We sell craft kits to schools and toy shops, and teachers ask us for a first robot. We want a small wooden car that a child builds and that then follows a hand.

1. Volume: 30,000 kits a year.
2. Cost: parts and our own labour under 6 euros a kit, without cells.
3. Our trade is laser-cut wood and small plastic mouldings. We can pay for moulds for parts up to 40 mm across. We have no paint line.
4. Builders are six and older, with an adult at hand. They get one cross-head screwdriver, and do no gluing or soldering.
5. The car drives while a hand is held ahead of it, turns toward a hand held to one side, and stops when the hand goes. It should notice a hand 45 mm away in ordinary room light. No programming and no phone.
6. Speed on a level table: 0.15 to 0.35 m/s.
7. Supply: three AA cells (IEC LR6), 4.5 V. Cells put in the wrong way round must do no harm.
8. Size, to suit our carton: at most 155 mm long, 110 mm wide and 75 mm high.
9. Mass with cells: at most 210 g.
10. A child will lean on it: 50 N straight down on the middle of the battery compartment.
11. A wheel may be held fast for a few seconds with the power on, or twisted by hand with the power off. Nothing may break.
12. It runs on tables and hard floors, and crosses the 1 mm edge of a table mat.
13. The working parts of the drive stay in sight, so that a teacher can point at them.

## Design

## What the hand, the table and the child ask for

Stopping, driving and turning toward a hand need only two wheels, each switched on and off. No reverse or speed control is needed.

Three loads size the car:

- **Driving.** The car weighs about 190 g, or 1.9 N. If one wheel pulls alone and rolling and scrub take a tenth of the weight, it needs 0.19 N × 15 mm = 2.9 mN·m.
- **Leaning.** The battery box's middle lies 15.8 mm ahead of the drive axle, and a trailing caster touches the floor 56.8 mm ahead. Of 50 N, the caster takes 50 × 15.8 / 56.8 = 14 N, and each drive wheel 18 N. With the caster swung out to one side it takes 10 N, and the drive wheel on the other side takes 20 + 10 × 20.5 / 88 = 22 N.
- **Holding a wheel.** The gears must bear the motor's stall torque.

## Choices that settle the layout

| Question | Chosen | Rejected, and why |
|---|---|---|
| Reduction | One worm stage, 50:1 | One spur pair: with an 8-tooth pinion at module 0.5 the gear has 400 teeth and is 200 mm across. Several stages need more moulds and shafts. |
| Motors | Bare size 130, lengthwise | Closed gearmotors hide the gears. Bare motors across the car lie parallel to the axle, where a worm can't drive it. |
| Nose support | Swivelling caster, 27 mm wheel | Fixed wheels scrub sideways in a turn. A skid is cheaper, but with a 5 mm nose radius it needs nearly twice the push at a 1 mm edge, before friction. |
| Sensing | Two infrared pairs and two comparators | Touch switches can't notice a hand 45 mm away. A microcontroller could replace the comparators, but adds a programming step that the play doesn't need. |
| Chassis | Flat plywood plates with tabs | A moulded tub is far over the 40 mm mould limit. |

The cells lie flat in a bought 69 × 48 × 18 mm box on the deck, centred just ahead of the axle, so most of the weight rests on the driven tyres.

## Fifty to one in a bay 20.3 mm wide

At about 6,200 rpm loaded, the wheels turn at 6,200 / 50 = 124 rpm. On 30 mm tyres that is 0.195 m/s. Unloaded, a 12,500 rpm, 6 V motor reaches 10,000 rpm on fresh cells at 4.8 V, which caps the speed at 0.31 m/s.

A dry worm with a 5.7 degree lead angle passes about 30% of the torque. The wheel gets 0.4 × 50 × 0.3 = 6 mN·m running, against the 2.9 needed, and 2.2 × 50 × 0.3 = 33 mN·m at stall. The poor efficiency has a use: the worm holds the wheel when the current stops.

Mesh depth depends on wood, so the play is steered. The motor's bosses and the height of the motor plates' tabs are 0.06 mm tight. The 2.2 mm axle holes sit 0.1 mm low, so that the plates rest on the 2 mm axle; play can then only open the mesh. The gear's hub is 19.8 mm long in the 20.3 mm bay, which keeps its 2 mm wide teeth under the worm and also keeps the axle in.

Gear and wheel grip the plain axle by three crush ribs. They should slip at about 60 mN·m, above stall and well below tooth failure, so a twisted wheel slips before it strips a tooth.

With 22 N on a wheel 10 mm outside the middle of its plate, the axle bends at 220 N·mm / 0.785 mm³ = 280 MPa. Hard-drawn wire, with a tensile strength well over 1,000 MPa, bears that.

Beside the gear 9 mm of the bay are free, enough for a child's finger to reach the worm. So a clear cover closes the bay below and behind worm and mesh, with a slot for the gear. Its tabs sit in the side plates, as the motor plates' tabs do.

## A caster pin in thin wood

The caster's 14 N acts 20.5 mm from the swivel, a moment of 285 N·mm. A 2 mm pin straight in 5 mm of wood would press on it with 6 × 285 / (2 × 5²) = 34 MPa. A 5 mm acetal bush in the same depth, less its 0.3 mm end chamfer, brings this to 15 MPa, before its flange helps. In the deck alone, 2.5 mm thick, the bush would press with 71 MPa, so a doubler is glued underneath. It also gives the board's screws 4.4 mm of bite.

The fork bears on the bush's flange and turns on its journal. A trail of 20.5 mm leaves the wheel 1 mm clear of the lower bridge. 

## One sheet, eight small moulds

| Pieces | Material | Process | What it asks of the shape |
|---|---|---|---|
| Deck, doubler, 4 side plates, 4 motor plates, 2 cheeks, 2 bridges | Plywood 2.5 mm, bare | Laser | Flat parts; tabs chamfered 0.4 mm; the frame's screws bite in slits cut in the plate edges |
| 2 worms | PA6 | Moulded | Parted along the axis |
| 2 axle gears | Acetal | Moulded | Turns out of the mould; gate sunk in a well, because the hub's end runs on wood |
| Swivel bush, caster pulley | Acetal | Moulded | Pins form the bores; slides form the pulley's groove |
| 2 hubs | PP | Moulded | Blind bore; longer crush ribs than in the gear |
| 2 tyres | TPE | Moulded | Soft enough to strip off the core |
| 4 collars | HDPE | Moulded | One part for wheels and swivel |
| 2 worm covers | Clear ABS | Moulded | Drawn across the corner between floor and wall, so that neither needs a taper |
| Board | FR4 | Etched, reflowed | Parts on top only, except the sensors' legs |

One sheet thickness means one laser setting and one slot width. At 30,000 kits a year, small moulds pay for themselves; a chassis mould isn't on offer.

Bought: motors, battery box with switch and ribs before its plus contacts, three plain shafts of 2 × 40 mm and one of 2 × 24 mm, a 22 × 2 mm rubber ring, ten tapping screws, the assembled board, plugs, wire, foam tape and a lace.

## Eyes, switches and leads

Each front corner has an emitter and a phototransistor looking forward. The right receiver switches the left motor and the left receiver the right motor, so the car turns toward the hand. A trimmer sets the threshold above the room's light; the reach on a hand is estimated at 50 to 90 mm.

A MOSFET in the plus line blocks the current when two or all three cells are reversed. With one reversed, 1.5 V would remain and not be blocked, and the other two cells would charge it until it leaks or bursts. So the box has a forked rib, 0.8 mm thick, before each plus contact, whose pip is only 0.4 mm high. A reversed cell's flat end stops 0.4 mm short of the pip; a raised pole, at least 1 mm high, reaches it through the fork. A resettable fuse that holds 0.75 A guards against a short on the board or in the motor leads. One stalled motor draws about 0.65 A, too little to trip the fuse, so it doesn't protect a held motor.

The motor leads pass under the front motor plates and up through 6 × 8 mm deck openings. The supply plug is larger than the motor plugs, so it can't go in a motor socket. The two motor plugs are alike: swapped, they make the car turn away from the hand. Plugs and sockets therefore still need marks for left and right.

## What we do, and what the child does

We glue the doubler, press in the bush and solder the motor leads; the board comes assembled. The child then:

1. pushes the motor plates and worm on each motor, closes the side plates over them with the clear cover in between, and lays in the gear;
2. pushes tyre, axle and collar on each hub, and pushes the axle through plates and gear;
3. screws both drive units under the deck;
4. builds the caster, and pushes its pin up through the bush;
5. screws on the board, sticks on the box, plugs in and ties the leads, loads the cells and sets the trimmer.

The lid slides off for new cells. The board comes off once three plugs are pulled and two screws are out.

## Check against the brief

The model that follows doesn't have the motors' own fuses asked for under 11 yet. They must be added before release.

| Need | Verdict |
|---|---|
| 1. Volume | Not shown yet: 14 wooden pieces and 16 mouldings a kit make 420,000 and 480,000 a year. The laser and moulding hours for them have to be worked out |
| 2. Cost | Not costed. One sheet, bare motors, a shared collar and no processor serve it, but parts and our labour must be added up against the 6 euros before release |
| 3. Tooling | Met for wood and mouldings: the largest moulding is 30 mm across; the wood is left bare. Making the circuit board lies outside this trade, so it has to be bought assembled |
| 4. Child's build | No glue or solder: met; the box goes on with foam tape. One screwdriver only: met, as a lace ties the leads. A cable tie's tail would have to be cut off with scissors, and a hook-and-loop strap is too wide for the short stretch where the leads lie together. Tying the lace may need the adult. Pushing wheels and gears on takes an estimated 50 to 60 N and may need the adult: to be tested |
| 5. Following | To be tested. Direct sun blinds the sensors |
| 6. Speed | By calculation on good cells 0.195 m/s loaded, 0.31 at most, but without the motors' own fuses asked for under 11. Whether the loaded car keeps above 0.15 m/s with them must still be worked out. It slows as the cells run down |
| 7. Supply | Three AA, 4.5 V: met. Reversed cells: met by the sizes, as the ribs keep a flat end 0.8 − 0.4 = 0.4 mm off the plus contact, so that even one reversed cell breaks the circuit. A box with such ribs may cost more, and cells of several makes have to be tried in it: to be tested |
| 8. Size | Met: 139 × 99.5 × 64 mm, with axle float and switch knob, against 155 × 110 × 75 mm |
| 9. Mass | 192 g by calculation, against 210 g allowed. Wood and cells vary in weight and the motors' own fuses come on top, so a finished car has to be weighed |
| 10. 50 N | To be tested; the wood round the bush, at 15 MPa, is the place to watch |
| 11. Held or twisted wheel | A few seconds' hold and a twist: to be tested. A longer hold: missed, as the motor heats up until someone switches off, and can burn a finger. Each motor needs its own resettable fuse that carries the running 0.2 A but trips if the motor stays stalled; its type, and the speed its resistance costs, have to be worked out |
| 12. Mat edge | To be tested. The gears clear the floor by 2 mm, so carpet is out |
| 13. Drive in sight | Met from behind and below, through the clear covers; from the side, plates and wheels hide the worms. The covers cost an eighth mould, and leave gaps under 1.5 mm round the gear, too narrow for a finger. Hair can still be drawn in there, or catch on the gear's bare lower half: to be tested |

One more fault stays open: there is no tail skid. On a floor that grips well, the car can climb a wall it meets aslant and end on its tail. A skid that stops this has to be added to the model before release.

design.py (build123d, millimetres) builds the pieces and their assembly, and ends with product, the parts list, where each made piece names the folder of its shop programs. Its other words: bodies: what moves as one, the first standing still; joins: how the copies of a body hold; joints: a tree, each at 0 in the pose drawn; holds_by: the pair that keeps a setting, or hand, or load; flexible: thin and springy; stops: copies that meet at the end of a range; couples: gears, screws, belts and cables; rolls: how it runs on the floor; cables: drawn only; order: each copy with the way it comes from, and how far; show: about six seconds of the product at work; comes_out: pulls right out; along: threaded on before the wire is fixed; in_place: wound, tied or threaded where it sits; yearly: how many are made in a year; spec: the ratings, loads, sizes and flows of such a product; drives: what moves each axis. Part 1 of 2:

FILE: design.py
"""Plywood sensor car: two worm-driven wheels, a trailing caster, and a board with two infrared pairs."""
import math

from build123d import *

# x runs toward the tail and the car's left side is -y; the origin lies on the floor under the middle of the drive axle.

# Plywood, tabs and screws
PLY = 2.5  # basswood model plywood
TAB, TAB_HIGH, TAB_PLAY, TAB_CHAMFER = 8, 2, 0.2, 0.4
WOOD_GRIP, BUSH_GRIP = 0.06, 0.1  # interference in plywood: of what a thumb pushes in, and of the swivel bush, which the maker presses in
SCREW_D, SCREW_PITCH, SCREW_HEAD_D, SCREW_HEAD_H = 2.3, 0.9, 5, 1.4
FRAME_SCREW_L, BOARD_SCREW_L = 7, 6
SCREW_HOLE, PILOT_HOLE = 2.4, 1.8
SLIT_W, SLIT_L = 1.6, 5  # a screw cuts its thread into the two walls of a slit

# Shafts and what is pushed on them
SHAFT_D, SHAFT_L, SHAFT_CHAMFER = 2, 40, 0.3  # plain wire, the same for both half axles and the swivel pin
# Gear, wheel, worm and pulley slide on freely, and then three crush ribs in the bore bite on the shaft: they go on with 50 to 60 N.
# Gear and wheel slip at 60 mN m, nearly twice the drive's stall torque and under a quarter of what a tooth bears, if a wheel is turned by force.
SLIP_BORE, RIBS, RIB_BORE, RIB_W, RIB_L, RIB_RAMP = 2.1, 3, 1.92, 0.4, 3, 0.6
SOFT_BORE = 1.94  # in polythene: 45 N
RUN_HOLE = 2.2  # the shafts run in the bare plywood, under 0.2 MPa at 0.02 m/s
RUN_PLAY = RUN_HOLE - SHAFT_D
LEAD_IN = 0.3
COLLAR_D, COLLAR_L = 5.5, 3
END_FLOAT = 0.25  # set by the lengths of gear hub and swivel bush, so that every part is simply pushed home
DRAFT, BORE_DRAFT = math.tan(math.radians(1)), math.tan(math.radians(0.5))

# Deck
DECK_Z = 39.5
DECK_TOP = DECK_Z + PLY
DECK_HALF = [(17.5, 4.5), (24.5, 11), (24.5, 28), (11, 40), (-40, 40), (-49, 35), (-76, 35), (-84, 40), (-100, 40), (-107.5, 31), (-107.5, 23), (-114, 10)]
DECK_CORNER_R = 2
CABLE_WAY, CABLE_WAY_AT = (6, 8), (-45.5, 20.5)
SENSOR_WINDOW, SENSOR_WINDOW_AT = (8, 13), (-100.5, 17.3)  # under the board: room for the sensors' solder joints

# Doubler, glued under the deck by the maker: it doubles the seat of the swivel bush and the bite of the board's screws
DOUBLER_Z = DECK_Z - PLY
DOUBLER_HALF = [(-69, 11), (-83, 26), (-96, 26)]

# Side plates
OUTER_Y, INNER_Y = 34, 11.2
DRIVE_BAY = OUTER_Y - INNER_Y - PLY
SIDE_FRONT, SIDE_REAR, SIDE_LOW, SIDE_CORNER_R = -44, 6.2, 20, 4
LEG_FRONT, LEG_LOW = -8.5, 9  # lower end of the leg
SIDE_TAB_X, SIDE_SCREW_X = (-32.6, -4.6), -18.6

# Drive wheel
WHEEL_D, WHEEL_W = 30, 11
AXLE_COLLAR_Y = OUTER_Y + PLY / 2 + END_FLOAT
WHEEL_Y = AXLE_COLLAR_Y + COLLAR_L
AXLE_Z = WHEEL_D / 2
AXLE_HOLE_Z = AXLE_Z - RUN_PLAY / 2  # the plates rest on the axle, so its play can only open the mesh
RIM_R, RIM_BORE_R, RIM_LIP_R = 10.8, 9.6, 9.8
BAND_R, BAND_W = 11.3, 5.6  # keeps the tyre on
HUB_PARTING = (WHEEL_W + BAND_W) / 2
HUB_FACE, HUB_DISH, SPOKE_T = 8.3, 1.4, 2.4
HUB_BOSS_R, HUB_BORE_L, HUB_RIB_L = 2.2, 7, 5  # polypropylene bears the ribs' load without cracking, but needs longer ones
FORKS, FORK_AT, FORK_OUTER, FORK_INNER = 5, 8.2, (6, 3.5), (3.5, 2.25)
HUB_CENTRE_R, LUG_AT, LUG_D = 4.6, 3.1, 1.3
TYRE_STRETCH, TYRE_WALL, TYRE_SHOULDER_R = 0.25, 2.6, 1.2  # hollow inside
TREAD_BLOCKS, TREAD_PITCH, GROOVE_W, GROOVE_DEEP, GROOVE_SLANT = 20, 2.5, 0.6, 0.45, 20

# Worm drive, 50 to 1
MODULE, PRESSURE_ANGLE, BACKLASH, ROOT_R = 0.5, 20, 0.1, 0.15
DEDENDUM = 1.4 * MODULE
GEAR_TEETH, GEAR_W, GEAR_WEB, GEAR_RIM_R = 50, 2, 1.2, 10.4
GEAR_HUB_D, GEAR_HUB_L = 5, DRIVE_BAY - 2 * END_FLOAT  # the hub fills the bay: it keeps the teeth under the worm, and the axle in
GATE_WELL_AT, GATE_WELL_D, GATE_WELL_DEEP = 1.75, 1.8, 0.6  # sinks the gate's stub below the hub's end, which runs on the plywood
WORM_PITCH_D, WORM_L, WORM_X, WORM_CORE_D = 5, 12, -9, 1.2
WORM_LEAD = math.pi * MODULE
LEAD_ANGLE = math.atan(MODULE / WORM_PITCH_D)

# Motor, size 130, flats up and down
MOTOR_D, MOTOR_FLATS, MOTOR_L, MOTOR_CAP_L = 20.1, 15.1, 25, 5
MOTOR_BOSS_D, MOTOR_BOSS_L, MOTOR_SHAFT_L = 6.1, 1.6, 9
CAP_BOSS_D, CAP_BOSS_FLAT, CAP_BOSS_L = 10, 4, 2.3
MOTOR_TAG_Y, MOTOR_TAG_L = 3.5, 2.6
MOTOR_X, MOTOR_Y = -12, (OUTER_Y + INNER_Y) / 2
WORM_BORE_L = MOTOR_X + MOTOR_SHAFT_L - WORM_X
MOTOR_Z = AXLE_Z + (MODULE * GEAR_TEETH + WORM_PITCH_D) / 2
MOTOR_PLATE_X = (MOTOR_X - MOTOR_L - PLY / 2, MOTOR_X + PLY / 2)
MOTOR_PLATE_H = 16
GEAR_NOTCH = (5, 3)

# Worm cover: a floor under the worm and a wall behind it, slotted for the gear. It keeps fingers out of the mesh
COVER_T, COVER_FRONT, COVER_REAR, COVER_LOW, COVER_TOP = 1.5, -12, 5.7, 20, DECK_Z - 0.5
COVER_W, COVER_TAB, COVER_TAB_X = DRIVE_BAY - 2 * TAB_PLAY, 6, -1
COVER_SLOT_W, COVER_SLOT_TOP = 3.5, 28

# Caster
SWIVEL_X, TRAIL, SWIVEL_POSE = -77.3, 20.5, -12
CASTER_D, RING_CORD = 27, 2  # a 22 x 2 O-ring, stretched 4.5% over its seat
CASTER_Z = CASTER_D / 2
PULLEY_D, PULLEY_W = 24.2, 2.8
PULLEY_HUB_D, PULLEY_HUB_L = 5, 10.5  # keeps the wheel between the cheeks, with 0.8 to spare a side
CHEEK_Y, CHEEK_FRONT, CHEEK_END_R, CHEEK_LOW, CHEEK_HEEL = 7.3, -5.5, 5.8, 15, 7
CHEEK_TAB, CHEEK_TAB_X = 2.3, 3.55  # a tab on each side of each screw keeps the fork square
BUSH_D, BUSH_FLANGE_D, BUSH_FLANGE_L, JOURNAL_D, JOURNAL_L = 5, 8, 2, 4, PLY + END_FLOAT
BUSH_Z = DOUBLER_Z - BUSH_FLANGE_L - JOURNAL_L
CHEEK_TOP = DOUBLER_Z - BUSH_FLANGE_L - PLY
CHEEK_SHOULDER = 5.5
BRIDGE, BRIDGE_CORNER_R = (12, 23), 2
CASTER_AXLE_L = 24

# Board
BOARD_X, BOARD, BOARD_T, BOARD_CORNER_R = -95.4, (20, 50), 1.6, 3
BOARD_TOP = DECK_TOP + BOARD_T
BOARD_SCREW_AT = (5.8, 19.1)
DIODE_D, DIODE_L, DIODE_FLANGE_D, DIODE_HIGH = 5, 8.6, 5.8, 3.2  # 5 mm (T-1 3/4) case
DIODE_X, EMITTER_Y, RECEIVER_Y = -10.5, 14.2, 21
LEG_PITCH, LEG_WIRE, LEG_KNEE, LEG_BEND_R = 2.54, 0.5, 2.8, 0.6
LEG_HOLE, LEG_BELOW = 0.9, 1  # plated holes
MOTOR_SOCKET_Y = 9.6
SOCKET_X, SOCKET_WALL, SOCKET_WING = BOARD[0] / 2, 0.7, 2.2
MOTOR_SOCKET, MOTOR_PITCH = (6, 7.9, 5.3), 2  # JST PH, side entry
SUPPLY_SOCKET, SUPPLY_PITCH = (6.6, 9.4, 6.4), 2.5  # JST XH, side entry
MOTOR_PLUG, SUPPLY_PLUG = (6.8, 5.8, 3.8), (7.6, 7.3, 4.2)
PLUG_OUT, PLUG_GRIP, WIRE_D = 2.6, 0.02, 1.2

# Battery box
BOX_X, BOX_W, BOX_L, BOX_H, BOX_EDGE_R = -15.8, 48, 69, 18, 3.5
BOX_WALL, BOX_END, BOX_FLOOR, BOX_SEAM, BOX_CAP_L = 1.7, 1.5, 1.2, 10, 11
BOX_SPLIT = BOX_CAP_L - BOX_L / 2
BAY = (BOX_SPLIT + BOX_FLOOR, BOX_L / 2 - BOX_END)  # inside
SWITCH_AT, SWITCH_BODY, SWITCH_TRAVEL, SWITCH_PIN_PITCH, SWITCH_PIN_Z = (12.8, -29), (9, 4.6, 4), 3.6, 2.5, 9.8
KNOB, KNOB_HIGH = 3.5, 2
CAP_HOLE_AT, GRIP_Y = (-5.5, -28.5), -16.5
CAP_PEGS, PEG_D, PEG_L, BOX_GRIP = [(-20.2, -31), (20.2, -29)], 1.6, 3, 0.02
LEAD_EXIT, LEAD_EXIT_D, TONGUE_W, TONGUE_H = (-14.8, 5.7), 3.6, (7, 5), 4.3
SEAM_GROOVE, GATE_MARK_AT, GATE_MARK_D = 0.2, (-9.5, 14), 1.4
LEAD_WAY = (-20.9, 2.9)
CELL_D, CELL_L, CELL_PITCH = 14.3, 50.3, 14.8  # IEC LR6
CELL_Z = BOX_FLOOR + CELL_D / 2
CONTACT_T, PIP_H, SPRING_WIRE = 0.3, 0.4, 0.5
GUARD_W, GUARD_T, GUARD_GAP = 10, 0.8, 6.5  # a cell's raised pole is at most 5.5 wide, its flat end at least 7
SPRING_H = BAY[1] - BAY[0] - 2 * CONTACT_T - PIP_H - CELL_L
TAPE = (40, 15, 2)  # lifts the box clear of the screw heads
BOX_Z = DECK_TOP + TAPE[2]

# Lace that ties the leads
TIE_AT, TIE_BUNDLE, TIE_W, TIE_T, TIE_KNOT, TIE_END, TIE_LEAN = (-64.3, -2.5, 49.3), 5, 2, 0.7, 3.6, 18, 55

ON_BASE = (Align.CENTER, Align.CENTER, Align.MIN)
HANGING = (Align.CENTER, Align.CENTER, Align.MAX)
SIDES = (-1, 1)


def both_sides(x, y):
    return [(x, side * y) for side in SIDES]


def corners_at(sketch, *points):
    return [sketch.vertices().sort_by_distance((*p, 0))[0] for p in points]


# ---------------------------------------------------------------- plywood
def nose_holes():
    """The holes that pass through both deck and doubler."""
    with BuildSketch() as holes:
        with Locations((SWIVEL_X, 0)):
            Circle((BUSH_D - BUSH_GRIP) / 2)
        with Locations(*both_sides(SWIVEL_X, CHEEK_Y)):  # over the caster's upper screws
            Circle(SCREW_HOLE / 2)
        with Locations(*both_sides(BOARD_X + BOARD_SCREW_AT[0], BOARD_SCREW_AT[1])):
            Circle(PILOT_HOLE / 2)
    return holes.sketch


def make_deck():
    with BuildPart() as deck:
        with BuildSketch() as outline:
            Polygon(*DECK_HALF, *[(x, -y) for x, y in reversed(DECK_HALF)], align=None)
            fillet(outline.vertices(), DECK_CORNER_R)
            for y in (OUTER_Y, INNER_Y):
                with Locations(*[p for x in SIDE_TAB_X for p in both_sides(x, y)]):
                    Rectangle(TAB + TAB_PLAY, PLY + TAB_PLAY, mode=Mode.SUBTRACT)
                with Locations(*both_sides(SIDE_SCREW_X, y)):
                    Circle(SCREW_HOLE / 2, mode=Mode.SUBTRACT)
            with Locations(*both_sides(*CABLE_WAY_AT)):
                RectangleRounded(*CABLE_WAY, 0.5, mode=Mode.SUBTRACT)
            with Locations(*both_sides(*SENSOR_WINDOW_AT)):
                RectangleRounded(*SENSOR_WINDOW, 0.5, mode=Mode.SUBTRACT)
            add(nose_holes(), mode=Mode.SUBTRACT)
        extrude(amount=PLY)
    return deck.part


def make_doubler():
    with BuildPart() as doubler:
        with BuildSketch() as outline:
            Polygon(*DOUBLER_HALF, *[(x, -y) for x, y in reversed(DOUBLER_HALF)], align=None)
            fillet(outline.vertices(), DECK_CORNER_R)
            add(nose_holes(), mode=Mode.SUBTRACT)
        extrude(amount=PLY)
    return doubler.part


def make_side_plate():
    """Outer and inner plates are alike."""
    with BuildPart() as plate:
        with BuildSketch() as outline:
            Polygon((SIDE_FRONT, DECK_Z), (SIDE_FRONT, SIDE_LOW), (LEG_FRONT, SIDE_LOW), (LEG_FRONT, LEG_LOW), (SIDE_REAR, LEG_LOW), (SIDE_REAR, DECK_Z), align=None)
            fillet(corners_at(outline, (SIDE_FRONT, SIDE_LOW), (LEG_FRONT, LEG_LOW), (SIDE_REAR, LEG_LOW)), SIDE_CORNER_R)
            with Locations(*[(x, DECK_Z) for x in SIDE_TAB_X]):
                Rectangle(TAB, 2 * TAB_HIGH)
            chamfer(outline.vertices().group_by(Axis.Y)[-1], TAB_CHAMFER)
            with Locations(*[(x, MOTOR_Z) for x in MOTOR_PLATE_X]):
                Rectangle(PLY + TAB_PLAY, TAB + TAB_PLAY, mode=Mode.SUBTRACT)
            with Locations((SIDE_SCREW_X, DECK_Z)):
                Rectangle(SLIT_W, 2 * SLIT_L, mode=Mode.SUBTRACT)
            with Locations((COVER_TAB_X, COVER_LOW + COVER_T / 2)):
                Rectangle(COVER_TAB, COVER_T + TAB_PLAY, mode=Mode.SUBTRACT)
            with Locations((0, AXLE_HOLE_Z)):
                Circle(RUN_HOLE / 2, mode=Mode.SUBTRACT)
        extrude(amount=PLY)
    return plate.part


def motor_plate_outline():
    """The tabs are tight in the height of their slots, so that the worm keeps its distance from the axle."""
    with BuildSketch() as outline:
        Rectangle(DRIVE_BAY, MOTOR_PLATE_H)
        Rectangle(DRIVE_BAY + 2 * TAB_HIGH, TAB + TAB_PLAY + WOOD_GRIP)
        chamfer([v for v in outline.vertices() if abs(v.X) > DRIVE_BAY / 2 + TAB_CHAMFER], TAB_CHAMFER)
    return outline.sketch


def cap_boss_outline(grip=0):
    with BuildSketch() as outline:
        Circle((CAP_BOSS_D - grip) / 2)
        with Locations((0, CAP_BOSS_FLAT - grip / 2)):
            Rectangle(CAP_BOSS_D, CAP_BOSS_D, align=(Align.CENTER, Align.MIN), mode=Mode.SUBTRACT)
    return outline.sketch


def make_front_motor_plate():
    """Grips the boss of the motor's end cap, whose flat takes the torque"""
    with BuildPart() as plate:
        extrude(motor_plate_outline(), PLY)
        extrude(cap_boss_outline(WOOD_GRIP), PLY, mode=Mode.SUBTRACT)
    return plate.part


def make_rear_motor_plate():
    """Grips the motor's bearing boss, and is notched over the axle gear"""
    with BuildPart() as plate:
        with BuildSketch():
            add(motor_plate_outline())
            Circle((MOTOR_BOSS_D - WOOD_GRIP) / 2, mode=Mode.SUBTRACT)
            with Locations((0, -MOTOR_PLATE_H / 2)):
                RectangleRounded(GEAR_NOTCH[0], 2 * GEAR_NOTCH[1], 1, mode=Mode.SUBTRACT)
        extrude(amount=PLY)
    return plate.part


def make_caster_cheek():
    """x runs back from the swivel, y is the height above the floor."""
    heel, shoulder = (CHEEK_HEEL, CHEEK_LOW), (CHEEK_SHOULDER, CHEEK_TOP)

    def tangent_from(point, turn):
        dx, dy = point[0] - TRAIL, point[1] - CASTER_Z
        angle = math.atan2(dy, dx) + turn * math.acos(CHEEK_END_R / math.hypot(dx, dy))
        return TRAIL + CHEEK_END_R * math.cos(angle), CASTER_Z + CHEEK_END_R * math.sin(angle)

    under, over = tangent_from(heel, 1), tangent_from(shoulder, -1)
    with BuildPart() as cheek:
        with BuildSketch() as outline:
            with BuildLine():
                Polyline(over, shoulder, (CHEEK_FRONT, CHEEK_TOP), (CHEEK_FRONT, CHEEK_LOW), heel, under)
                ThreePointArc(under, (TRAIL + CHEEK_END_R, CASTER_Z), over)
            make_face()
            with Locations(*[(side * CHEEK_TAB_X, y) for side in SIDES for y in (CHEEK_LOW, CHEEK_TOP)]):
                Rectangle(CHEEK_TAB, 2 * TAB_HIGH)
            chamfer([v for v in outline.vertices() if v.X < CHEEK_HEEL and not CHEEK_LOW - 1 < v.Y < CHEEK_TOP + 1], TAB_CHAMFER)
            with Locations((0, CHEEK_LOW), (0, CHEEK_TOP)):
                Rectangle(SLIT_W, 2 * SLIT_L, mode=Mode.SUBTRACT)
            with Locations((TRAIL, CASTER_Z)):
                Circle(RUN_HOLE / 2, mode=Mode.SUBTRACT)
        extrude(amount=PLY, dir=(0, 0, 1))
    return cheek.part


def bridge(swivel_hole):
    with BuildPart() as plate:
        with BuildSketch():
            RectangleRounded(*BRIDGE, BRIDGE_CORNER_R)
            Circle(swivel_hole / 2, mode=Mode.SUBTRACT)
            with Locations(*both_sides(0, CHEEK_Y)):
                Circle(SCREW_HOLE / 2, mode=Mode.SUBTRACT)
            with GridLocations(2 * CHEEK_TAB_X, 2 * CHEEK_Y, 2, 2):
                Rectangle(CHEEK_TAB + TAB_PLAY, PLY + TAB_PLAY, mode=Mode.SUBTRACT)
        extrude(amount=PLY)
    return plate.part


def make_caster_bridge():
    """Below the cheeks; it turns on the pin."""
    return bridge(RUN_HOLE)


def make_top_bridge():
    """Above the cheeks; it turns on the bush's journal"""
    return bridge(JOURNAL_D + RUN_PLAY)


# ---------------------------------------------------------------- bought: shafts
def shaft(length):
    with BuildPart() as wire:
        Cylinder(SHAFT_D / 2, length, align=ON_BASE)
        chamfer(wire.edges().filter_by(GeomType.CIRCLE), SHAFT_CHAMFER)
    return wire.part


def make_half_axle():
    return shaft(SHAFT_L)


def make_swivel_pin():
    return shaft(SHAFT_L)


def make_caster_axle():
    return shaft(CASTER_AXLE_L)


# ---------------------------------------------------------------- mouldings
def bore_section(low, high, bore, draft=0):
    """Half section of a bore for a 2 mm shaft that widens from its middle, with a lead-in at each end."""
    middle, mouth = (low + high) / 2, bore / 2 + draft * ((high - low) / 2 - LEAD_IN)
    with BuildSketch(Plane.XZ) as section:
        Polygon((0, low), (mouth + LEAD_IN, low), (mouth, low + LEAD_IN), (bore / 2, middle), (mouth, high - LEAD_IN), (mouth + LEAD_IN, high), (0, high), align=None)
    return section.sketch


def push_bore(length, rib_length=RIB_L):
    """The room in a bore that guides a shaft and grips it between ribs; z = 0 is the middle of both."""
    crest, root, half = RIB_BORE / 2, SLIP_BORE - RIB_BORE / 2, rib_length / 2
    with BuildPart() as rib:
        with BuildSketch(Plane.XZ):
            Polygon((crest, -half), (root, -half - RIB_RAMP), (root, half + RIB_RAMP), (crest, half), align=None)
        revolve(axis=Axis.Z, revolution_arc=math.degrees(RIB_W / crest))
    with BuildPart() as room:
        revolve(bore_section(-length / 2, length / 2, SLIP_BORE, BORE_DRAFT), Axis.Z)
        with PolarLocations(0, RIBS, 30):
            add(rib.part, mode=Mode.SUBTRACT)
    return room.part


def blind_push_bore(depth, rib_length=RIB_L):
    """Half of a push bore: the mouth lies on z = 0, and the ribs run to the floor."""
    with BuildPart() as room:
        with Locations((0, 0, depth)):
            add(push_bore(2 * depth, 2 * rib_length))
        split(bisect_by=Plane.XY.offset(depth), keep=Keep.BOTTOM)
    return room.part


def make_collar():
    with BuildPart() as collar:
        Cone(COLLAR_D / 2, COLLAR_D / 2 - DRAFT * COLLAR_L, COLLAR_L, align=ON_BASE)
        fillet(collar.edges().filter_by(GeomType.CIRCLE).sort_by(Axis.Z)[-1], 0.3)
        revolve(bore_section(0, COLLAR_L, SOFT_BORE), Axis.Z, mode=Mode.SUBTRACT)
    return collar.part


def make_swivel_bush():
    """Journal, flange and spigot, from below. The pin's two collars seat on its ends"""
    journal, flange, spigot = JOURNAL_D / 2, BUSH_FLANGE_D / 2, BUSH_D / 2
    seat, top = DOUBLER_Z - BUSH_Z, DECK_TOP - BUSH_Z
    with BuildPart() as bush:
        with BuildSketch(Plane.XZ) as section:
            Polygon((0, 0), (journal, 0), (journal, JOURNAL_L), (flange - DRAFT * BUSH_FLANGE_L, JOURNAL_L), (flange, seat), (spigot, seat), (spigot, top), (0, top), align=None)
            chamfer([v for v in section.vertices() if v.X > 0 and not 0 < v.Y < top], LEAD_IN)
        revolve(axis=Axis.Z)
        revolve(bore_section(0, top, SLIP_BORE), Axis.Z, mode=Mode.SUBTRACT)
    return bush.part


def make_worm():
    """Single start, right hand."""
    pitch_r, slope = WORM_PITCH_D / 2, math.tan(math.radians(PRESSURE_ANGLE))
    root, beyond = pitch_r - DEDENDUM, pitch_r + 1.2 * MODULE
    half = lambda r: WORM_LEAD / 4 + BACKLASH / 4 + (r - pitch_r) * slope
    with BuildPart() as turn:
        with BuildSketch(Plane.XZ) as groove:
            Polygon((root, -half(root)), (beyond, -half(beyond)), (beyond, half(beyond)), (root, half(root)), align=None)
            fillet(groove.vertices().group_by(Axis.X)[0], ROOT_R)
        sweep(path=Edge.make_helix(WORM_LEAD, WORM_LEAD, pitch_r), is_frenet=True)
    first = (WORM_LEAD / 4 - WORM_X) % WORM_LEAD - 2 * WORM_LEAD
    with BuildPart() as worm:
        Cylinder(pitch_r + MODULE, WORM_L, align=ON_BASE, rotation=(0, 0, 45))
        for k in range(math.ceil(WORM_L / WORM_LEAD) + 3):
            with Locations((0, 0, first + k * WORM_LEAD)):
                add(turn.part, mode=Mode.SUBTRACT)
        add(blind_push_bore(WORM_BORE_L), mode=Mode.SUBTRACT)
        Cylinder(WORM_CORE_D / 2, WORM_L, align=ON_BASE, mode=Mode.SUBTRACT)
    return worm.part


def make_worm_cover():
    """x and z as in the car, y = 0 is the middle of the drive bay. Its tabs are tight in the length of their slots."""
    with BuildPart() as cover:
        with BuildSketch(Plane.XY.offset(COVER_LOW)) as outline:
            with Locations(((COVER_FRONT + COVER_REAR) / 2, 0)):
                Rectangle(COVER_REAR - COVER_FRONT, COVER_W)
            with Locations((COVER_TAB_X, 0)):
                Rectangle(COVER_TAB + WOOD_GRIP, DRIVE_BAY + 2 * TAB_HIGH)
            chamfer([v for v in outline.vertices() if abs(v.Y) > DRIVE_BAY / 2 + TAB_CHAMFER], TAB_CHAMFER)
        extrude(amount=COVER_T)
        with Locations((COVER_REAR, 0, COVER_LOW)):
            Box(COVER_T, COVER_W, COVER_TOP - COVER_LOW, align=(Align.MAX, Align.CENTER, Align.MIN))
        fillet(cover.edges().filter_by(Axis.Y).sort_by_distance((COVER_REAR - COVER_T, 0, COVER_LOW + COVER_T))[0], 0.5)
        with Locations((0, 0, COVER_LOW)):  # for the gear
            Box(2 * (COVER_REAR - COVER_FRONT), COVER_SLOT_W, COVER_SLOT_TOP - COVER_LOW, align=ON_BASE, mode=Mode.SUBTRACT)
    return cover.part


def gear_outline():
    """Involute teeth, one of them pointing along +y."""
    pitch_r, alpha = MODULE * GEAR_TEETH / 2, math.radians(PRESSURE_ANGLE)
    root, tip = pitch_r - DEDENDUM, pitch_r + MODULE
    involute = lambda a: math.tan(a) - a
    half = lambda r: (WORM_LEAD - BACKLASH) / 4 / pitch_r + involute(alpha) - involute(math.acos(pitch_r * math.cos(alpha) / r))

    def point(tooth, r, flank):
        angle = math.pi / 2 + tooth * 2 * math.pi / GEAR_TEETH + flank * half(r)
        return r * math.cos(angle), r * math.sin(angle)

    foot = root + ROOT_R
    with BuildSketch() as outline:
        with BuildLine():
            for k in range(GEAR_TEETH):
                ThreePointArc(*[point(k, r, -1) for r in (foot, pitch_r, tip)])
                RadiusArc(point(k, tip, -1), point(k, tip, 1), -tip)
                ThreePointArc(*[point(k, r, 1) for r in (tip, pitch_r, foot)])
                ThreePointArc(point(k, foot, 1), point(k + 0.5, root, 0), point(k + 1, foot, -1))
        make_face()
    return outline.sketch


def make_axle_gear():
    """Right-hand teeth at the worm's lead angle."""
    hub_r, recess, outline = GEAR_HUB_D / 2, (GEAR_W - GEAR_WEB) / 2, gear_outline().face()
    twist = math.degrees(GEAR_W * math.tan(LEAD_ANGLE) / (MODULE * GEAR_TEETH / 2))
    with BuildPart() as gear:
        loft([Location((0, 0, side * GEAR_W / 2), (0, 0, side * twist / 2)) * outline for side in SIDES], ruled=True)
        with BuildSketch(Plane.XZ):
            Polygon((hub_r, GEAR_W / 2), (hub_r + recess, GEAR_WEB / 2), (GEAR_RIM_R - recess, GEAR_WEB / 2), (GEAR_RIM_R, GEAR_W / 2), align=None)
            mirror(about=Plane.XZ)
        revolve(axis=Axis.Z, mode=Mode.SUBTRACT)
        with BuildSketch(Plane.XZ):
            Polygon((0, GEAR_W / 2), (hub_r, GEAR_W / 2), (hub_r - DRAFT * (GEAR_HUB_L - GEAR_W) / 2, GEAR_HUB_L / 2), (0, GEAR_HUB_L / 2), align=None)
            mirror(about=Plane.XZ)
        revolve(axis=Axis.Z)
        add(push_bore(GEAR_HUB_L), mode=Mode.SUBTRACT)
        with Locations((GATE_WELL_AT, 0, GEAR_HUB_L / 2)):
            Cone(GATE_WELL_D / 2, GATE_WELL_D / 2 + LEAD_IN, GATE_WELL_DEEP, align=HANGING, mode=Mode.SUBTRACT)
    return gear.part


def make_hub():
    """z runs outward from the inner edge of the rim. Five forked spokes on a dished face."""
    band_low, edge = WHEEL_W - HUB_PARTING, (RIM_R + RIM_BORE_R) / 2
    with BuildSketch() as spokes:
        with PolarLocations(FORK_AT, FORKS, -90):
            Ellipse(*FORK_OUTER)
            Ellipse(*FORK_INNER, mode=Mode.SUBTRACT)
        Circle(HUB_CENTRE_R)
        fillet([v for v in spokes.vertices() if abs(math.hypot(v.X, v.Y) - HUB_CENTRE_R) < 0.01], 0.25)
    with BuildPart() as hub:
        with BuildSketch(Plane.XZ):  # the dished face
            Polygon((0, HUB_FACE), (LUG_AT + LUG_D, HUB_FACE), (edge, HUB_FACE + HUB_DISH), (edge, HUB_FACE + HUB_DISH - SPOKE_T), (LUG_AT + LUG_D, HUB_FACE - SPOKE_T), (0, HUB_FACE - SPOKE_T), align=None)
        revolve(axis=Axis.Z)
        extrude(spokes.sketch, WHEEL_W, mode=Mode.INTERSECT)
        with BuildSketch(Plane.XZ) as rim:  # the rim, and the boss for the axle
            Polygon((RIM_BORE_R + DRAFT * HUB_PARTING, 0), (RIM_R - DRAFT * band_low, 0), (RIM_R, band_low), (BAND_R - DRAFT * BAND_W, band_low), (BAND_R, HUB_PARTING),
                    (RIM_R, HUB_PARTING), (RIM_R - DRAFT * band_low, WHEEL_W), (RIM_LIP_R, WHEEL_W), (RIM_BORE_R, HUB_PARTING), align=None)
            fillet([v for v in rim.vertices() if abs(v.X - RIM_R) < 0.01], 0.25)
            Polygon((0, 0), (HUB_BOSS_R, 0), (HUB_BOSS_R + DRAFT * HUB_BORE_L, HUB_BORE_L), (0, HUB_BORE_L), align=None)
        revolve(axis=Axis.Z)
        fillet([e for e in hub.edges().filter_by(GeomType.CIRCLE) if e.radius < LUG_AT and abs(e.arc_center.Z - HUB_FACE + SPOKE_T) < 0.01], 0.6)
        add(blind_push_bore(HUB_BORE_L, HUB_RIB_L), mode=Mode.SUBTRACT)
        with Locations((0, 0, HUB_FACE)):
            with PolarLocations(LUG_AT, FORKS, -90):  # mock wheel nuts
                Cone(LUG_D / 2 - 0.1, LUG_D / 2, 0.4, align=HANGING, mode=Mode.SUBTRACT)
            with PolarLocations(HUB_CENTRE_R - 0.8, FORKS, 90):  # a crease between each two forks
                Box(3.2, 0.35, 0.35, rotation=(45, 0, 0), mode=Mode.SUBTRACT)
    return hub.part


def make_tyre():
    """Four rows of staggered tread blocks; it is stretched over the rim's band."""
    outer, bead, middle = WHEEL_D / 2, RIM_R - TYRE_STRETCH, WHEEL_W / 2
    rows = [(-1.6, 0, 0, 3.4), (-0.5, 0.5, GROOVE_SLANT, TREAD_PITCH), (0.5, 0, -GROOVE_SLANT, TREAD_PITCH), (1.6, 0.5, 0, 3.4)]  # place, stagger, slant, length
    with BuildPart() as tyre:
        with BuildSketch(Plane.XZ) as section:
            Polygon((bead, 0), (outer, 0), (outer, WHEEL_W), (bead, WHEEL_W), align=None)
            fillet(section.vertices().group_by(Axis.X)[-1], TYRE_SHOULDER_R)
            with Locations((bead, middle)):
                RectangleRounded(2 * (outer - TYRE_WALL - bead), BAND_W, 0.6, mode=Mode.SUBTRACT)
            with Locations(*[(outer, middle + k * TREAD_PITCH) for k in (-1, 0, 1)]):
                Rectangle(2 * GROOVE_DEEP, GROOVE_W, mode=Mode.SUBTRACT)
            with Locations((RIM_R + 1.2, 0), (RIM_R + 1.2, WHEEL_W)):  # a fine ring on each sidewall
                Circle(0.2, mode=Mode.SUBTRACT)
        revolve(axis=Axis.Z)
        for place, stagger, slant, length in rows:
            with Locations((0, 0, middle + place * TREAD_PITCH + math.copysign(0.2, place) * (not slant))):
                with PolarLocations(outer, TREAD_BLOCKS, stagger * 360 / TREAD_BLOCKS):
                    Box(2 * GROOVE_DEEP - 0.1, GROOVE_W, length, rotation=(slant, 0, 0), mode=Mode.SUBTRACT)
    return tyre.part


def make_caster_pulley():
    """Its groove seats the stretched O-ring; z = 0 is its middle."""
    hub_r, outer = PULLEY_HUB_D / 2, PULLEY_D / 2
    with BuildPart() as pulley:
        with BuildSketch(Plane.XZ) as section:
            half = [(0, PULLEY_HUB_L / 2), (hub_r - 0.1, PULLEY_HUB_L / 2), (hub_r, PULLEY_W / 2), (outer, PULLEY_W / 2)]
            Polygon(*half, *[(r, -z) for r, z in reversed(half)], align=None)
            fillet([v for v in section.vertices() if abs(v.X - hub_r) < 0.01], 0.7)
            with Locations(((CASTER_D - RING_CORD) / 2, 0)):
                Circle(RING_CORD / 2, mode=Mode.SUBTRACT)
        revolve(axis=Axis.Z)
        add(push_bore(PULLEY_HUB_L), mode=Mode.SUBTRACT)
    return pulley.part


# ---------------------------------------------------------------- board
def make_board():
    with BuildPart() as board:
        with BuildSketch():
            RectangleRounded(*BOARD, BOARD_CORNER_R)
            with Locations(*both_sides(*BOARD_SCREW_AT)):
                Circle(SCREW_HOLE / 2, mode=Mode.SUBTRACT)
            with Locations(*[p for y in (EMITTER_Y, RECEIVER_Y) for p in both_sides(DIODE_X + LEG_KNEE, y)]):
                with Locations(*both_sides(0, LEG_PITCH / 2)):
                    Circle(LEG_HOLE / 2, mode=Mode.SUBTRACT)
        extrude(amount=BOARD_T)
    return board.part


# ---------------------------------------------------------------- bought: on the board
def make_diode():
    """Emitter or receiver, looking along -x, its legs bent down through the board 2.8 behind the case."""
    with BuildPart() as diode:
        with BuildSketch() as section:
            with BuildLine():
                Polyline((-DIODE_L, 0), (0, 0), (0, DIODE_FLANGE_D / 2), (-1, DIODE_FLANGE_D / 2), (-1, DIODE_D / 2), (DIODE_D / 2 - DIODE_L, DIODE_D / 2))
                RadiusArc((DIODE_D / 2 - DIODE_L, DIODE_D / 2), (-DIODE_L, 0), -DIODE_D / 2)
            make_face()
        revolve(axis=Axis.X)
        for side in SIDES:
            with BuildLine(Plane.XZ.offset(side * LEG_PITCH / 2)) as leg:
                FilletPolyline((-0.5, 0), (LEG_KNEE, 0), (LEG_KNEE, -DIODE_HIGH - BOARD_T - LEG_BELOW), radius=LEG_BEND_R)
            with BuildSketch(Plane((-0.5, -side * LEG_PITCH / 2, 0), x_dir=(0, 1, 0), z_dir=(1, 0, 0))):
                Rectangle(LEG_WIRE, LEG_WIRE)
            sweep(path=leg.wire())
    return diode.part


def pocket_floor(size, housing):
    return size[2] - SOCKET_WALL - housing[2]


def socket(size, housing, pitch, slots, slot_w):
    """The mouth lies on x = 0 and faces +x; it stands on z = 0."""
    deep, wide, high = size
    at_mouth = (Align.MAX, Align.CENTER, Align.MIN)
    with BuildPart() as body:
        Box(deep, wide, high, align=at_mouth)
        for side in SIDES:  # wings that guard the pins
            with BuildSketch(Plane.XZ.offset(side * (wide - SOCKET_WALL) / 2)):
                Polygon((-deep, 0), (-deep, high - 1), (-deep - SOCKET_WING, 1.6), (-deep - SOCKET_WING, 0), align=None)
            extrude(amount=SOCKET_WALL / 2, both=True)
        with Locations((0, 0, pocket_floor(size, housing))):
            Box(housing[0] - PLUG_OUT, housing[1], housing[2], align=at_mouth, mode=Mode.SUBTRACT)
        with Locations(*[(0, y, high - SOCKET_WALL) for y in slots]):
            Box(housing[0] - PLUG_OUT, slot_w, SOCKET_WALL, align=at_mouth, mode=Mode.SUBTRACT)
        with Locations(*[(0, side * wide / 2, high / 2) for side in SIDES]):  # a notch in each side wall
            Box(deep / 2, wide - housing[1], 0.8, align=at_mouth, mode=Mode.SUBTRACT)
        with Locations(*both_sides(-deep, pitch / 2)):  # pins
            Box(3.2, 0.5, 0.5, align=at_mouth)
            Box(0.9, 0.5, high / 2, align=at_mouth)
    return body.part


def plug(size, pitch, rib):
    """x = 0 is the socket's mouth, z = 0 the floor of its pocket."""
    long, wide, high = size
    at_back = (Align.MAX, Align.CENTER, Align.MIN)
    with BuildPart() as body:
        with Locations((PLUG_OUT, 0, 0)):
            Box(long, wide + PLUG_GRIP, high, align=at_back)
            Box(0.8, wide + 1.2, high + SOCKET_WALL, align=at_back)  # finger flange
            if rib:
                Box(long - 0.4, rib, high + SOCKET_WALL + 0.3, align=at_back)  # key
        with Locations(*[(PLUG_OUT, side * pitch / 2, high / 2) for side in SIDES]):
            Box(1.6, WIRE_D + 0.2, WIRE_D + 0.6, mode=Mode.SUBTRACT)
    return body.part


def make_motor_socket():
    return socket(MOTOR_SOCKET, MOTOR_PLUG, MOTOR_PITCH, (-2, 2), 0.6)


def make_supply_socket():
    return socket(SUPPLY_SOCKET, SUPPLY_PLUG, SUPPLY_PITCH, (0,), 3.2)


def make_motor_plug():
    return plug(MOTOR_PLUG, MOTOR_PITCH, 0)


def make_supply_plug():
    return plug(SUPPLY_PLUG, SUPPLY_PITCH, 3)


# ---------------------------------------------------------------- bought: motor
def motor_outline():
    with BuildSketch() as outline:
        Circle(MOTOR_D / 2)
        Rectangle(MOTOR_D + 1, MOTOR_FLATS, mode=Mode.INTERSECT)
    return outline.sketch


def make_motor_can():
    """The front face lies on z = 0, and the shaft points to +z."""
    with BuildPart() as can:
        extrude(motor_outline(), MOTOR_CAP_L - MOTOR_L)
        fillet(can.faces().sort_by(Axis.Z)[-1].edges(), 0.9)
        Cylinder(MOTOR_BOSS_D / 2, MOTOR_BOSS_L, align=ON_BASE)
        Cylinder(SHAFT_D / 2 + 0.02, 2 * MOTOR_L, mode=Mode.SUBTRACT)
    return can.part


def make_motor_end_cap():
    """It carries the brushes, their two solder tags and the rear bearing."""
    with BuildPart() as cap:
        with BuildSketch(Plane.XY.offset(-MOTOR_L)):
            add(motor_outline())
        extrude(amount=MOTOR_CAP_L)
        with BuildSketch(Plane.XY.offset(-MOTOR_L)):
            add(cap_boss_outline())
        extrude(amount=-CAP_BOSS_L)
        with Locations(*[(side * MOTOR_TAG_Y, -(MOTOR_FLATS + MOTOR_TAG_L) / 2, MOTOR_CAP_L / 2 - MOTOR_L) for side in SIDES]):
            Box(2, MOTOR_TAG_L, 0.4)
        Cylinder(SHAFT_D / 2 + 0.02, 3 * MOTOR_L, mode=Mode.SUBTRACT)
    return cap.part


def make_motor_shaft():
    with BuildPart() as rotor:
        with Locations((0, 0, MOTOR_SHAFT_L)):
            Cylinder(SHAFT_D / 2, MOTOR_SHAFT_L + MOTOR_L + CAP_BOSS_L, align=HANGING)
        chamfer(rotor.edges().filter_by(GeomType.CIRCLE), 0.2)
    return rotor.part


# ---------------------------------------------------------------- bought: battery box
def box_shell():
    """The closed hollow box, from which tray, cap and lid are parted."""
    with BuildPart() as shell:
        with BuildSketch(Plane.XZ):
            RectangleRounded(BOX_W, BOX_H, BOX_EDGE_R, align=(Align.CENTER, Align.MIN))
        extrude(amount=BOX_L / 2, both=True)
        fillet([e for f in shell.faces().filter_by(Axis.Y) for e in f.edges()], 0.9)
        with BuildSketch(Plane.XZ):
            with Locations((0, BOX_H / 2)):
                RectangleRounded(BOX_W - 2 * BOX_WALL, BOX_H - 2 * BOX_FLOOR, BOX_EDGE_R - BOX_WALL)
        extrude(amount=BAY[1], both=True, mode=Mode.SUBTRACT)
    return shell.part


def tongue_outline(play=0):
    """On the switch end: the tapered tongue of the cap, or with play its notch in the tray."""
    top, foot, low = TONGUE_W[0] / 2 + play, TONGUE_W[1] / 2 + play, BOX_SEAM - TONGUE_H - play
    with BuildSketch(Plane.XZ.offset(BOX_L / 2)) as outline:
        with Locations((LEAD_EXIT[0], 0)):
            Polygon((-top, BOX_SEAM), (-foot, low), (foot, low), (top, BOX_SEAM), align=None)
    return outline.sketch


def lead_exit():
    """A round hole, half in the tongue and half in the tray."""
    with BuildSketch(Plane.XZ.offset(BOX_L / 2)) as hole:
        with Locations(LEAD_EXIT):
            Circle(LEAD_EXIT_D / 2)
    return hole.sketch


def lid_rails(play):
    """Hooked rails on the tray's long walls, on which the lid slides."""
    inner = BOX_W / 2 - BOX_WALL
    hook = [(inner, BOX_SEAM), (inner + 0.6 + play, BOX_SEAM), (inner + 0.6 + play, BOX_SEAM + 1 - play), (inner + 1 + play, BOX_SEAM + 1 - play), (inner + 1 + play, BOX_SEAM + 2 + play), (inner, BOX_SEAM + 2 + play)]
    with BuildSketch(Plane.XZ.offset(-BOX_SPLIT)) as rails:
        Polygon(*hook, align=None)
        mirror(about=Plane.YZ)
    return rails.sketch


def make_box_tray():
    with BuildPart() as tray:
        add(box_shell())
        split(bisect_by=Plane.XY.offset(BOX_SEAM), keep=Keep.BOTTOM)
        chamfer(tray.faces().sort_by(Axis.Z)[-1].outer_wire().edges(), SEAM_GROOVE)
        extrude(lid_rails(0), BAY[1] - BOX_SPLIT, dir=(0, 1, 0))
        with Locations((0, (BOX_SPLIT + BAY[0]) / 2, 0.5)):  # the wall between cells and switch
            Box(BOX_W - 2 * BOX_WALL - 0.4, BOX_FLOOR, BOX_H - BOX_EDGE_R - 0.5, align=ON_BASE)
        with Locations(*[(side * CELL_PITCH / 2, sum(BAY) / 2, BOX_FLOOR) for side in SIDES]):  # ribs between the cells
            Box(0.8, CELL_L - 10, 4, align=ON_BASE)
        plus_ends = [(x, BAY[end] + (1 - 2 * end) * (CONTACT_T + GUARD_T / 2)) for x, end in ((0, 0), (-CELL_PITCH, 1), (CELL_PITCH, 1))]
        with Locations(*[(*p, BOX_FLOOR) for p in plus_ends]):  # forked ribs that keep a reversed cell off the plus contacts
            Box(GUARD_W, GUARD_T, CELL_Z + GUARD_GAP / 2 - BOX_FLOOR, align=ON_BASE)
        with Locations(*[(*p, CELL_Z - GUARD_GAP / 2) for p in plus_ends]):
            Box(GUARD_GAP, GUARD_T, GUARD_GAP, align=ON_BASE, mode=Mode.SUBTRACT)
        with Locations(*[(*p, BOX_SEAM) for p in CAP_PEGS]):  # sockets for the cap's pegs
            Cylinder(PEG_D, BOX_SEAM - BOX_FLOOR, align=HANGING)
            Cylinder((PEG_D - BOX_GRIP) / 2, PEG_L + 0.5, align=HANGING, mode=Mode.SUBTRACT)
        with Locations((LEAD_WAY[0], BOX_SPLIT, LEAD_WAY[1]), (SWITCH_AT[0], BOX_SPLIT, SWITCH_PIN_Z)):
            Cylinder(1, 2 * BOX_FLOOR, rotation=(90, 0, 0), mode=Mode.SUBTRACT)
        for opening in (tongue_outline(SEAM_GROOVE), lead_exit()):
            extrude(opening, BOX_END, dir=(0, 1, 0), mode=Mode.SUBTRACT)
    return tray.part


def make_box_cap():
    """The fixed cover over the switch, with a tongue that closes the leads' way out."""
    with BuildPart() as cap:
        add(box_shell())
        split(bisect_by=Plane.XY.offset(BOX_SEAM), keep=Keep.TOP)
        split(bisect_by=Plane.XZ.offset(-BOX_SPLIT), keep=Keep.TOP)
        extrude(tongue_outline(), BOX_END, dir=(0, 1, 0))
        extrude(lead_exit(), BOX_END, dir=(0, 1, 0), mode=Mode.SUBTRACT)
        with Locations((*CAP_HOLE_AT, BOX_H)):
            Cylinder(3, 5, align=HANGING)
            Cylinder(2.4, 0.9, align=HANGING, mode=Mode.SUBTRACT)
            Cylinder(1.3, 5, align=HANGING, mode=Mode.SUBTRACT)
        with Locations(*[(*p, BOX_H - BOX_FLOOR) for p in CAP_PEGS]):
            Cylinder(PEG_D / 2, BOX_H - BOX_FLOOR - BOX_SEAM + PEG_L, align=HANGING)
        with Locations((*SWITCH_AT, BOX_H - BOX_FLOOR)):  # the frame that grips the switch
            Box(SWITCH_BODY[0] + 1.6, SWITCH_BODY[1] + 1.6, 3, align=HANGING)
            Box(SWITCH_BODY[0] - BOX_GRIP, SWITCH_BODY[1] - BOX_GRIP, 3, align=HANGING, mode=Mode.SUBTRACT)
        with Locations((*SWITCH_AT, BOX_H)):
            Box(KNOB + SWITCH_TRAVEL, KNOB + 0.2, BOX_FLOOR, align=HANGING, mode=Mode.SUBTRACT)
    return cap.part


def make_box_lid():
    with BuildPart() as lid:
        add(box_shell())
        split(bisect_by=Plane.XZ.offset(-BOX_SPLIT), keep=Keep.BOTTOM)
        chamfer(lid.faces().sort_by(Axis.Y)[0].outer_wire().edges(), SEAM_GROOVE)
        split(bisect_by=Plane.XY.offset(BOX_SEAM), keep=Keep.TOP)
        with Locations((GATE_MARK_AT[0], BOX_L / 2, GATE_MARK_AT[1])):  # the dimple of its gate
            Cylinder(GATE_MARK_D / 2, 0.6, rotation=(90, 0, 0), mode=Mode.SUBTRACT)
        extrude(lid_rails(0.1), BAY[1] - BOX_SPLIT, dir=(0, 1, 0), mode=Mode.SUBTRACT)
        with Locations(*[(k * CELL_PITCH, sum(BAY) / 2, BOX_FLOOR + CELL_D + 0.25) for k in (-1, 0, 1)]):  # ribs that keep the cells down
            Box(1, CELL_L - 10, BOX_H - 2 * BOX_FLOOR - CELL_D, align=ON_BASE)
        with BuildSketch(Plane.XY.offset(BOX_H)):  # thumb grip: three ribs and an arrow head
            with Locations(*[(0, GRIP_Y + 1.4 * k) for k in range(3)]):
                Rectangle(7.6, 0.7)
            with Locations((0, GRIP_Y + 3.8)):
                Polygon((-3.8, 0), (3.8, 0), (0, 2.4), align=None)
        extrude(amount=0.3)
    return lid.part


def make_box_switch():
    """It hangs under the cap's slot; z = 0 is the underside of the box."""
    top = BOX_H - BOX_FLOOR
    with BuildPart() as switch:
        with Locations((0, 0, top)):
            Box(*SWITCH_BODY, align=HANGING)
            Box(KNOB + SWITCH_TRAVEL + 1, KNOB + 0.2, 1.5, align=HANGING, mode=Mode.SUBTRACT)
        with Locations(*[(k * SWITCH_PIN_PITCH, 0, top - SWITCH_BODY[2]) for k in (-1, 0, 1)]):
            Box(0.8, 0.5, top - SWITCH_BODY[2] - SWITCH_PIN_Z + 0.8, align=HANGING)
    return switch.part


def make_box_knob():
    """z = 0 is the top of the box."""
    with BuildPart() as knob:
        with Locations((0, 0, -BOX_FLOOR)):
            Box(KNOB, KNOB, BOX_FLOOR + KNOB_HIGH, align=ON_BASE)
            Box(KNOB + 1, KNOB, 1.45, align=HANGING)
        with Locations(*[(k * 0.8, 0, KNOB_HIGH) for k in (-1.5, -0.5, 0.5, 1.5)]):
            Box(0.3, KNOB, 0.5, mode=Mode.SUBTRACT)
    return knob.part


def contact(size, pip_x=None, spring_x=None):
    """A nickel-plated plate on z = 0 with a pip for a cell's plus pole, a coil for its minus pole, or both."""
    with BuildPart() as plate:
        Box(*size, CONTACT_T, align=ON_BASE)
        if pip_x is not None:
            with Locations((pip_x, 0, CONTACT_T)):
                Cone(2.4, 2, PIP_H, align=ON_BASE)
        if spring_x is not None:
            rise = SPRING_H - SPRING_WIRE + 0.2
            coil = Edge.make_helix(rise / 4, rise, 3.5, (spring_x, 0, CONTACT_T + SPRING_WIRE / 2 - 0.1), angle=-22)
            with BuildSketch(Plane(coil @ 0, z_dir=coil % 0)):
                Circle(SPRING_WIRE / 2)
            sweep(path=coil, is_frenet=True)
    return plate.part


def make_bridge_contact():
    return contact((24, 9), -CELL_PITCH / 2, CELL_PITCH / 2)


def make_minus_contact():
    return contact((9, 9), spring_x=0)


def make_plus_contact():
    return contact((13, 12), pip_x=0)


def make_cell():
    with BuildPart() as cell:
        Cylinder(CELL_D / 2, CELL_L - 1.2, align=ON_BASE)
        chamfer(cell.edges().filter_by(GeomType.CIRCLE), 0.4)
        Cylinder(2.55, CELL_L, align=ON_BASE)
    return cell.part


# ---------------------------------------------------------------- bought: small parts
def screw(length):
    with BuildPart() as body:
        with BuildSketch(Plane.XZ) as section:
            Polygon((0, -length), (SCREW_D / 2 - 0.4, -length), (SCREW_D / 2, 0.6 - length), (SCREW_D / 2, 0), (SCREW_HEAD_D / 2, 0), (SCREW_HEAD_D / 2, 0.4),
                    (1.9, 0.4), (1.9, SCREW_HEAD_H), (0, SCREW_HEAD_H), align=None)
            fillet(section.vertices().group_by(Axis.Y)[-1].sort_by(Axis.X)[-1], 0.9)
        revolve(axis=Axis.Z)
        for plane in (Plane.XZ, Plane.YZ):  # cross recess
            with BuildSketch(plane):
                Polygon((-1.25, SCREW_HEAD_H), (-0.4, 0.2), (0.4, 0.2), (1.25, SCREW_HEAD_H), align=None)
            extrude(amount=0.25, both=True, mode=Mode.SUBTRACT)
    return body.part


def make_frame_screw():
    return screw(FRAME_SCREW_L)


def make_board_screw():
    return screw(BOARD_SCREW_L)


def make_caster_ring():
    with BuildPart() as ring:
        Torus((CASTER_D - RING_CORD) / 2, RING_CORD / 2)
    return ring.part


def make_foam_tape():
    with BuildPart() as tape:
        Box(*TAPE, align=ON_BASE)
    return tape.part


def make_lace():
    """The bundle runs along x; the knot and its two ends stand up."""
    r = TIE_BUNDLE / 2
    with BuildPart() as tie:
        with Locations((0, 0, r + 0.3)):
            Box(TIE_KNOT, TIE_KNOT, TIE_KNOT - 0.4, align=ON_BASE)
            fillet(tie.edges(), 0.8)
            for side in SIDES:
                Box(TIE_W, TIE_T, TIE_END, rotation=(side * TIE_LEAN, 0, 0), align=ON_BASE)
        with BuildSketch(Plane.YZ):
            Circle(r + TIE_T)
            Circle(r, mode=Mode.SUBTRACT)
        extrude(amount=TIE_W / 2, both=True)
    return tie.part


# ---------------------------------------------------------------- places
def facing_out(side, y, z=AXLE_Z, x=0):
    """Local z points away from the car's middle, local y up."""
    return Location(Plane((x, side * y, z), x_dir=(-side, 0, 0), z_dir=(0, side, 0)))


def lengthwise(y):
    """A plate that stands along the car, its middle at y."""
    return Location((0, y + PLY / 2, 0), (90, 0, 0))


def on_motor_axis(side, x):
    return Location(Plane((x, side * MOTOR_Y, MOTOR_Z), x_dir=(0, 1, 0), z_dir=(1, 0, 0)))


def in_bay(x, end, inset=0):
    """On an end wall of the cell bay (0: the switch end), local z into the bay."""
    way = 1 - 2 * end
    return BOX * Location(Plane((x, BAY[end] + way * inset, CELL_Z), x_dir=(-1, 0, 0), z_dir=(0, way, 0)))

FORK = Location((SWIVEL_X, 0, 0), (0, 0, SWIVEL_POSE))
CASTER = FORK * facing_out(1, 0, CASTER_Z, TRAIL)
BOX = Location((BOX_X, 0, BOX_Z))
ON_BOARD = Location((BOARD_X, 0, BOARD_TOP))
PLATE_Y = (-OUTER_Y, -INNER_Y, INNER_Y, OUTER_Y)
AXLE_END_Y = WHEEL_Y + HUB_BORE_L - SHAFT_L
SWIVEL_PIN_Z = DECK_TOP + COLLAR_L - SHAFT_L

if __name__ == "__main__":
    side_plate, collar, frame_screw, diode, cell = make_side_plate(), make_collar(), make_frame_screw(), make_diode(), make_cell()
    can, end_cap, motor_shaft, worm, gear = make_motor_can(), make_motor_end_cap(), make_motor_shaft(), make_worm(), make_axle_gear()
    front_plate, rear_plate, half_axle, hub, tyre = make_front_motor_plate(), make_rear_motor_plate(), make_half_axle(), make_hub(), make_tyre()
    cheek, board_screw, tape, worm_cover = make_caster_cheek(), make_board_screw(), make_foam_tape(), make_worm_cover()
    motor_socket, motor_plug, bridge_contact = make_motor_socket(), make_motor_plug(), make_bridge_contact()
    assembly = Compound(children=[
        Location((0, 0, DECK_Z)) * make_deck(),  # Deck-1
        Location((0, 0, DOUBLER_Z)) * make_doubler(),  # Doubler-1
        *[lengthwise(y) * side_plate for y in PLATE_Y],  # Side plate
        *[Location((SIDE_SCREW_X, y, DECK_TOP)) * frame_screw for y in PLATE_Y],  # Frame screw
        *[on_motor_axis(s, MOTOR_PLATE_X[0] - PLY / 2) * front_plate for s in SIDES],  # Front motor plate
        *[on_motor_axis(s, MOTOR_PLATE_X[1] - PLY / 2) * rear_plate for s in SIDES],  # Rear motor plate
        *[on_motor_axis(s, MOTOR_X) * can for s in SIDES],  # Motor can
        *[on_motor_axis(s, MOTOR_X) * end_cap for s in SIDES],  # Motor end cap
        *[on_motor_axis(s, MOTOR_X) * motor_shaft for s in SIDES],  # Motor shaft
        *[on_motor_axis(s, WORM_X) * worm for s in SIDES],  # Worm
        *[Location((0, s * MOTOR_Y, 0)) * worm_cover for s in SIDES],  # Worm cover
        *[facing_out(s, MOTOR_Y) * gear for s in SIDES],  # Axle gear
        *[facing_out(s, AXLE_END_Y) * half_axle for s in SIDES],  # Half axle
        *[facing_out(s, AXLE_COLLAR_Y) * collar for s in SIDES],  # Collar
        *[facing_out(s, WHEEL_Y) * hub for s in SIDES],  # Hub
        *[facing_out(s, WHEEL_Y) * tyre for s in SIDES],  # Tyre
        Location((SWIVEL_X, 0, SWIVEL_PIN_Z)) * make_swivel_pin(),  # Swivel pin-1
        Location((SWIVEL_X, 0, BUSH_Z)) * make_swivel_bush(),  # Swivel bush-1
        Location((SWIVEL_X, 0, DECK_TOP)) * collar,  # Collar-3
        Location((SWIVEL_X, 0, BUSH_Z), (180, 0, 0)) * collar,  # Collar-4
        FORK * Location((0, 0, CHEEK_TOP)) * make_top_bridge(),  # Top bridge-1
        FORK * Location((0, 0, CHEEK_LOW - PLY)) * make_caster_bridge(),  # Caster bridge-1
        *[FORK * lengthwise(s * CHEEK_Y) * cheek for s in SIDES],  # Caster cheek
        *[FORK * Location((0, s * CHEEK_Y, CHEEK_TOP + PLY)) * frame_screw for s in SIDES],  # Frame screw
        *[FORK * Location((0, s * CHEEK_Y, CHEEK_LOW - PLY), (180, 0, 0)) * frame_screw for s in SIDES],  # Frame screw
        CASTER * Location((0, 0, -CASTER_AXLE_L / 2)) * make_caster_axle(),  # Caster axle-1
        CASTER * make_caster_pulley(),  # Caster pulley-1
        CASTER * make_caster_ring(),  # Caster ring-1
        Location((BOARD_X, 0, DECK_TOP)) * make_board(),  # Board-1
        *[ON_BOARD * Location(p) * board_screw for p in both_sides(*BOARD_SCREW_AT)],  # Board screw
        *[ON_BOARD * Location((DIODE_X, s * EMITTER_Y, DIODE_HIGH)) * diode for s in SIDES],  # Emitter
        *[ON_BOARD * Location((DIODE_X, s * RECEIVER_Y, DIODE_HIGH)) * diode for s in SIDES],  # Receiver
        *[ON_BOARD * Location(p) * motor_socket for p in both_sides(SOCKET_X, MOTOR_SOCKET_Y)],  # Motor socket
        *[ON_BOARD * Location((*p, pocket_floor(MOTOR_SOCKET, MOTOR_PLUG))) * motor_plug for p in both_sides(SOCKET_X, MOTOR_SOCKET_Y)],  # Motor plug
        ON_BOARD * Location((SOCKET_X, 0)) * make_supply_socket(),  # Supply socket-1
        ON_BOARD * Location((SOCKET_X, 0, pocket_floor(SUPPLY_SOCKET, SUPPLY_PLUG))) * make_supply_plug(),  # Supply plug-1
        *[Location((*p, DECK_TOP)) * tape for p in both_sides(BOX_X, MOTOR_Y)],  # Foam tape
        BOX * make_box_tray(),  # Box tray-1
        BOX * make_box_cap(),  # Box cap-1
        BOX * make_box_lid(),  # Box lid-1
        BOX * Location(SWITCH_AT) * make_box_switch(),  # Box switch-1
        BOX * Location((SWITCH_AT[0] + SWITCH_TRAVEL / 2, SWITCH_AT[1], BOX_H)) * make_box_knob(),  # Switch knob-1
        *[in_bay(s * CELL_PITCH / 2, end) * bridge_contact for end, s in enumerate(SIDES)],  # Bridge contact
        in_bay(CELL_PITCH, 0) * make_minus_contact(),  # Minus contact-1
        in_bay(-CELL_PITCH, 1) * make_plus_contact(),  # Plus contact-1
        *[in_bay(k * CELL_PITCH, k == 0, CONTACT_T + SPRING_H) * cell for k in (-1, 0, 1)],  # Cell
        Location(TIE_AT) * make_lace(),  # Lace-1
    ])


# ---------------------------------------------------------------- leads
UP, DOWN, NOSE, TAIL, LEFT = (0, 0, 1), (0, 0, -1), (-1, 0, 0), (1, 0, 0), (0, -1, 0)


def lead(finish, *route):
    """A wire through points; one that comes without its direction is passed on the arc through its neighbours."""
    points = [Vector(step[0] if len(step) == 2 else step) for step in route]
    through = []
    for k, (step, point) in enumerate(zip(route, points)):
        if len(step) == 2:
            way = Vector(step[1])
        else:
            before, after = point - points[k - 1], points[k + 1] - point
            way = before.normalized() * after.length + after.normalized() * before.length
        through.append(["frame", [round(v, 2) for v in point], [round(v, 3) for v in way.normalized()]])
    return {"d": WIRE_D, "finish": finish, "through": through}


def in_tie(place, way, radius=(TIE_BUNDLE - WIRE_D) / 2 - 0.1):
    """One of eight places round the bundle; two more wires lie in its core."""
    angle = math.radians(22.5 + 45 * place)
    return Vector(TIE_AT) + (0, radius * math.cos(angle), radius * math.sin(angle)), way


def in_box(x, y, z):
    return BOX_X + x, y, BOX_Z + z
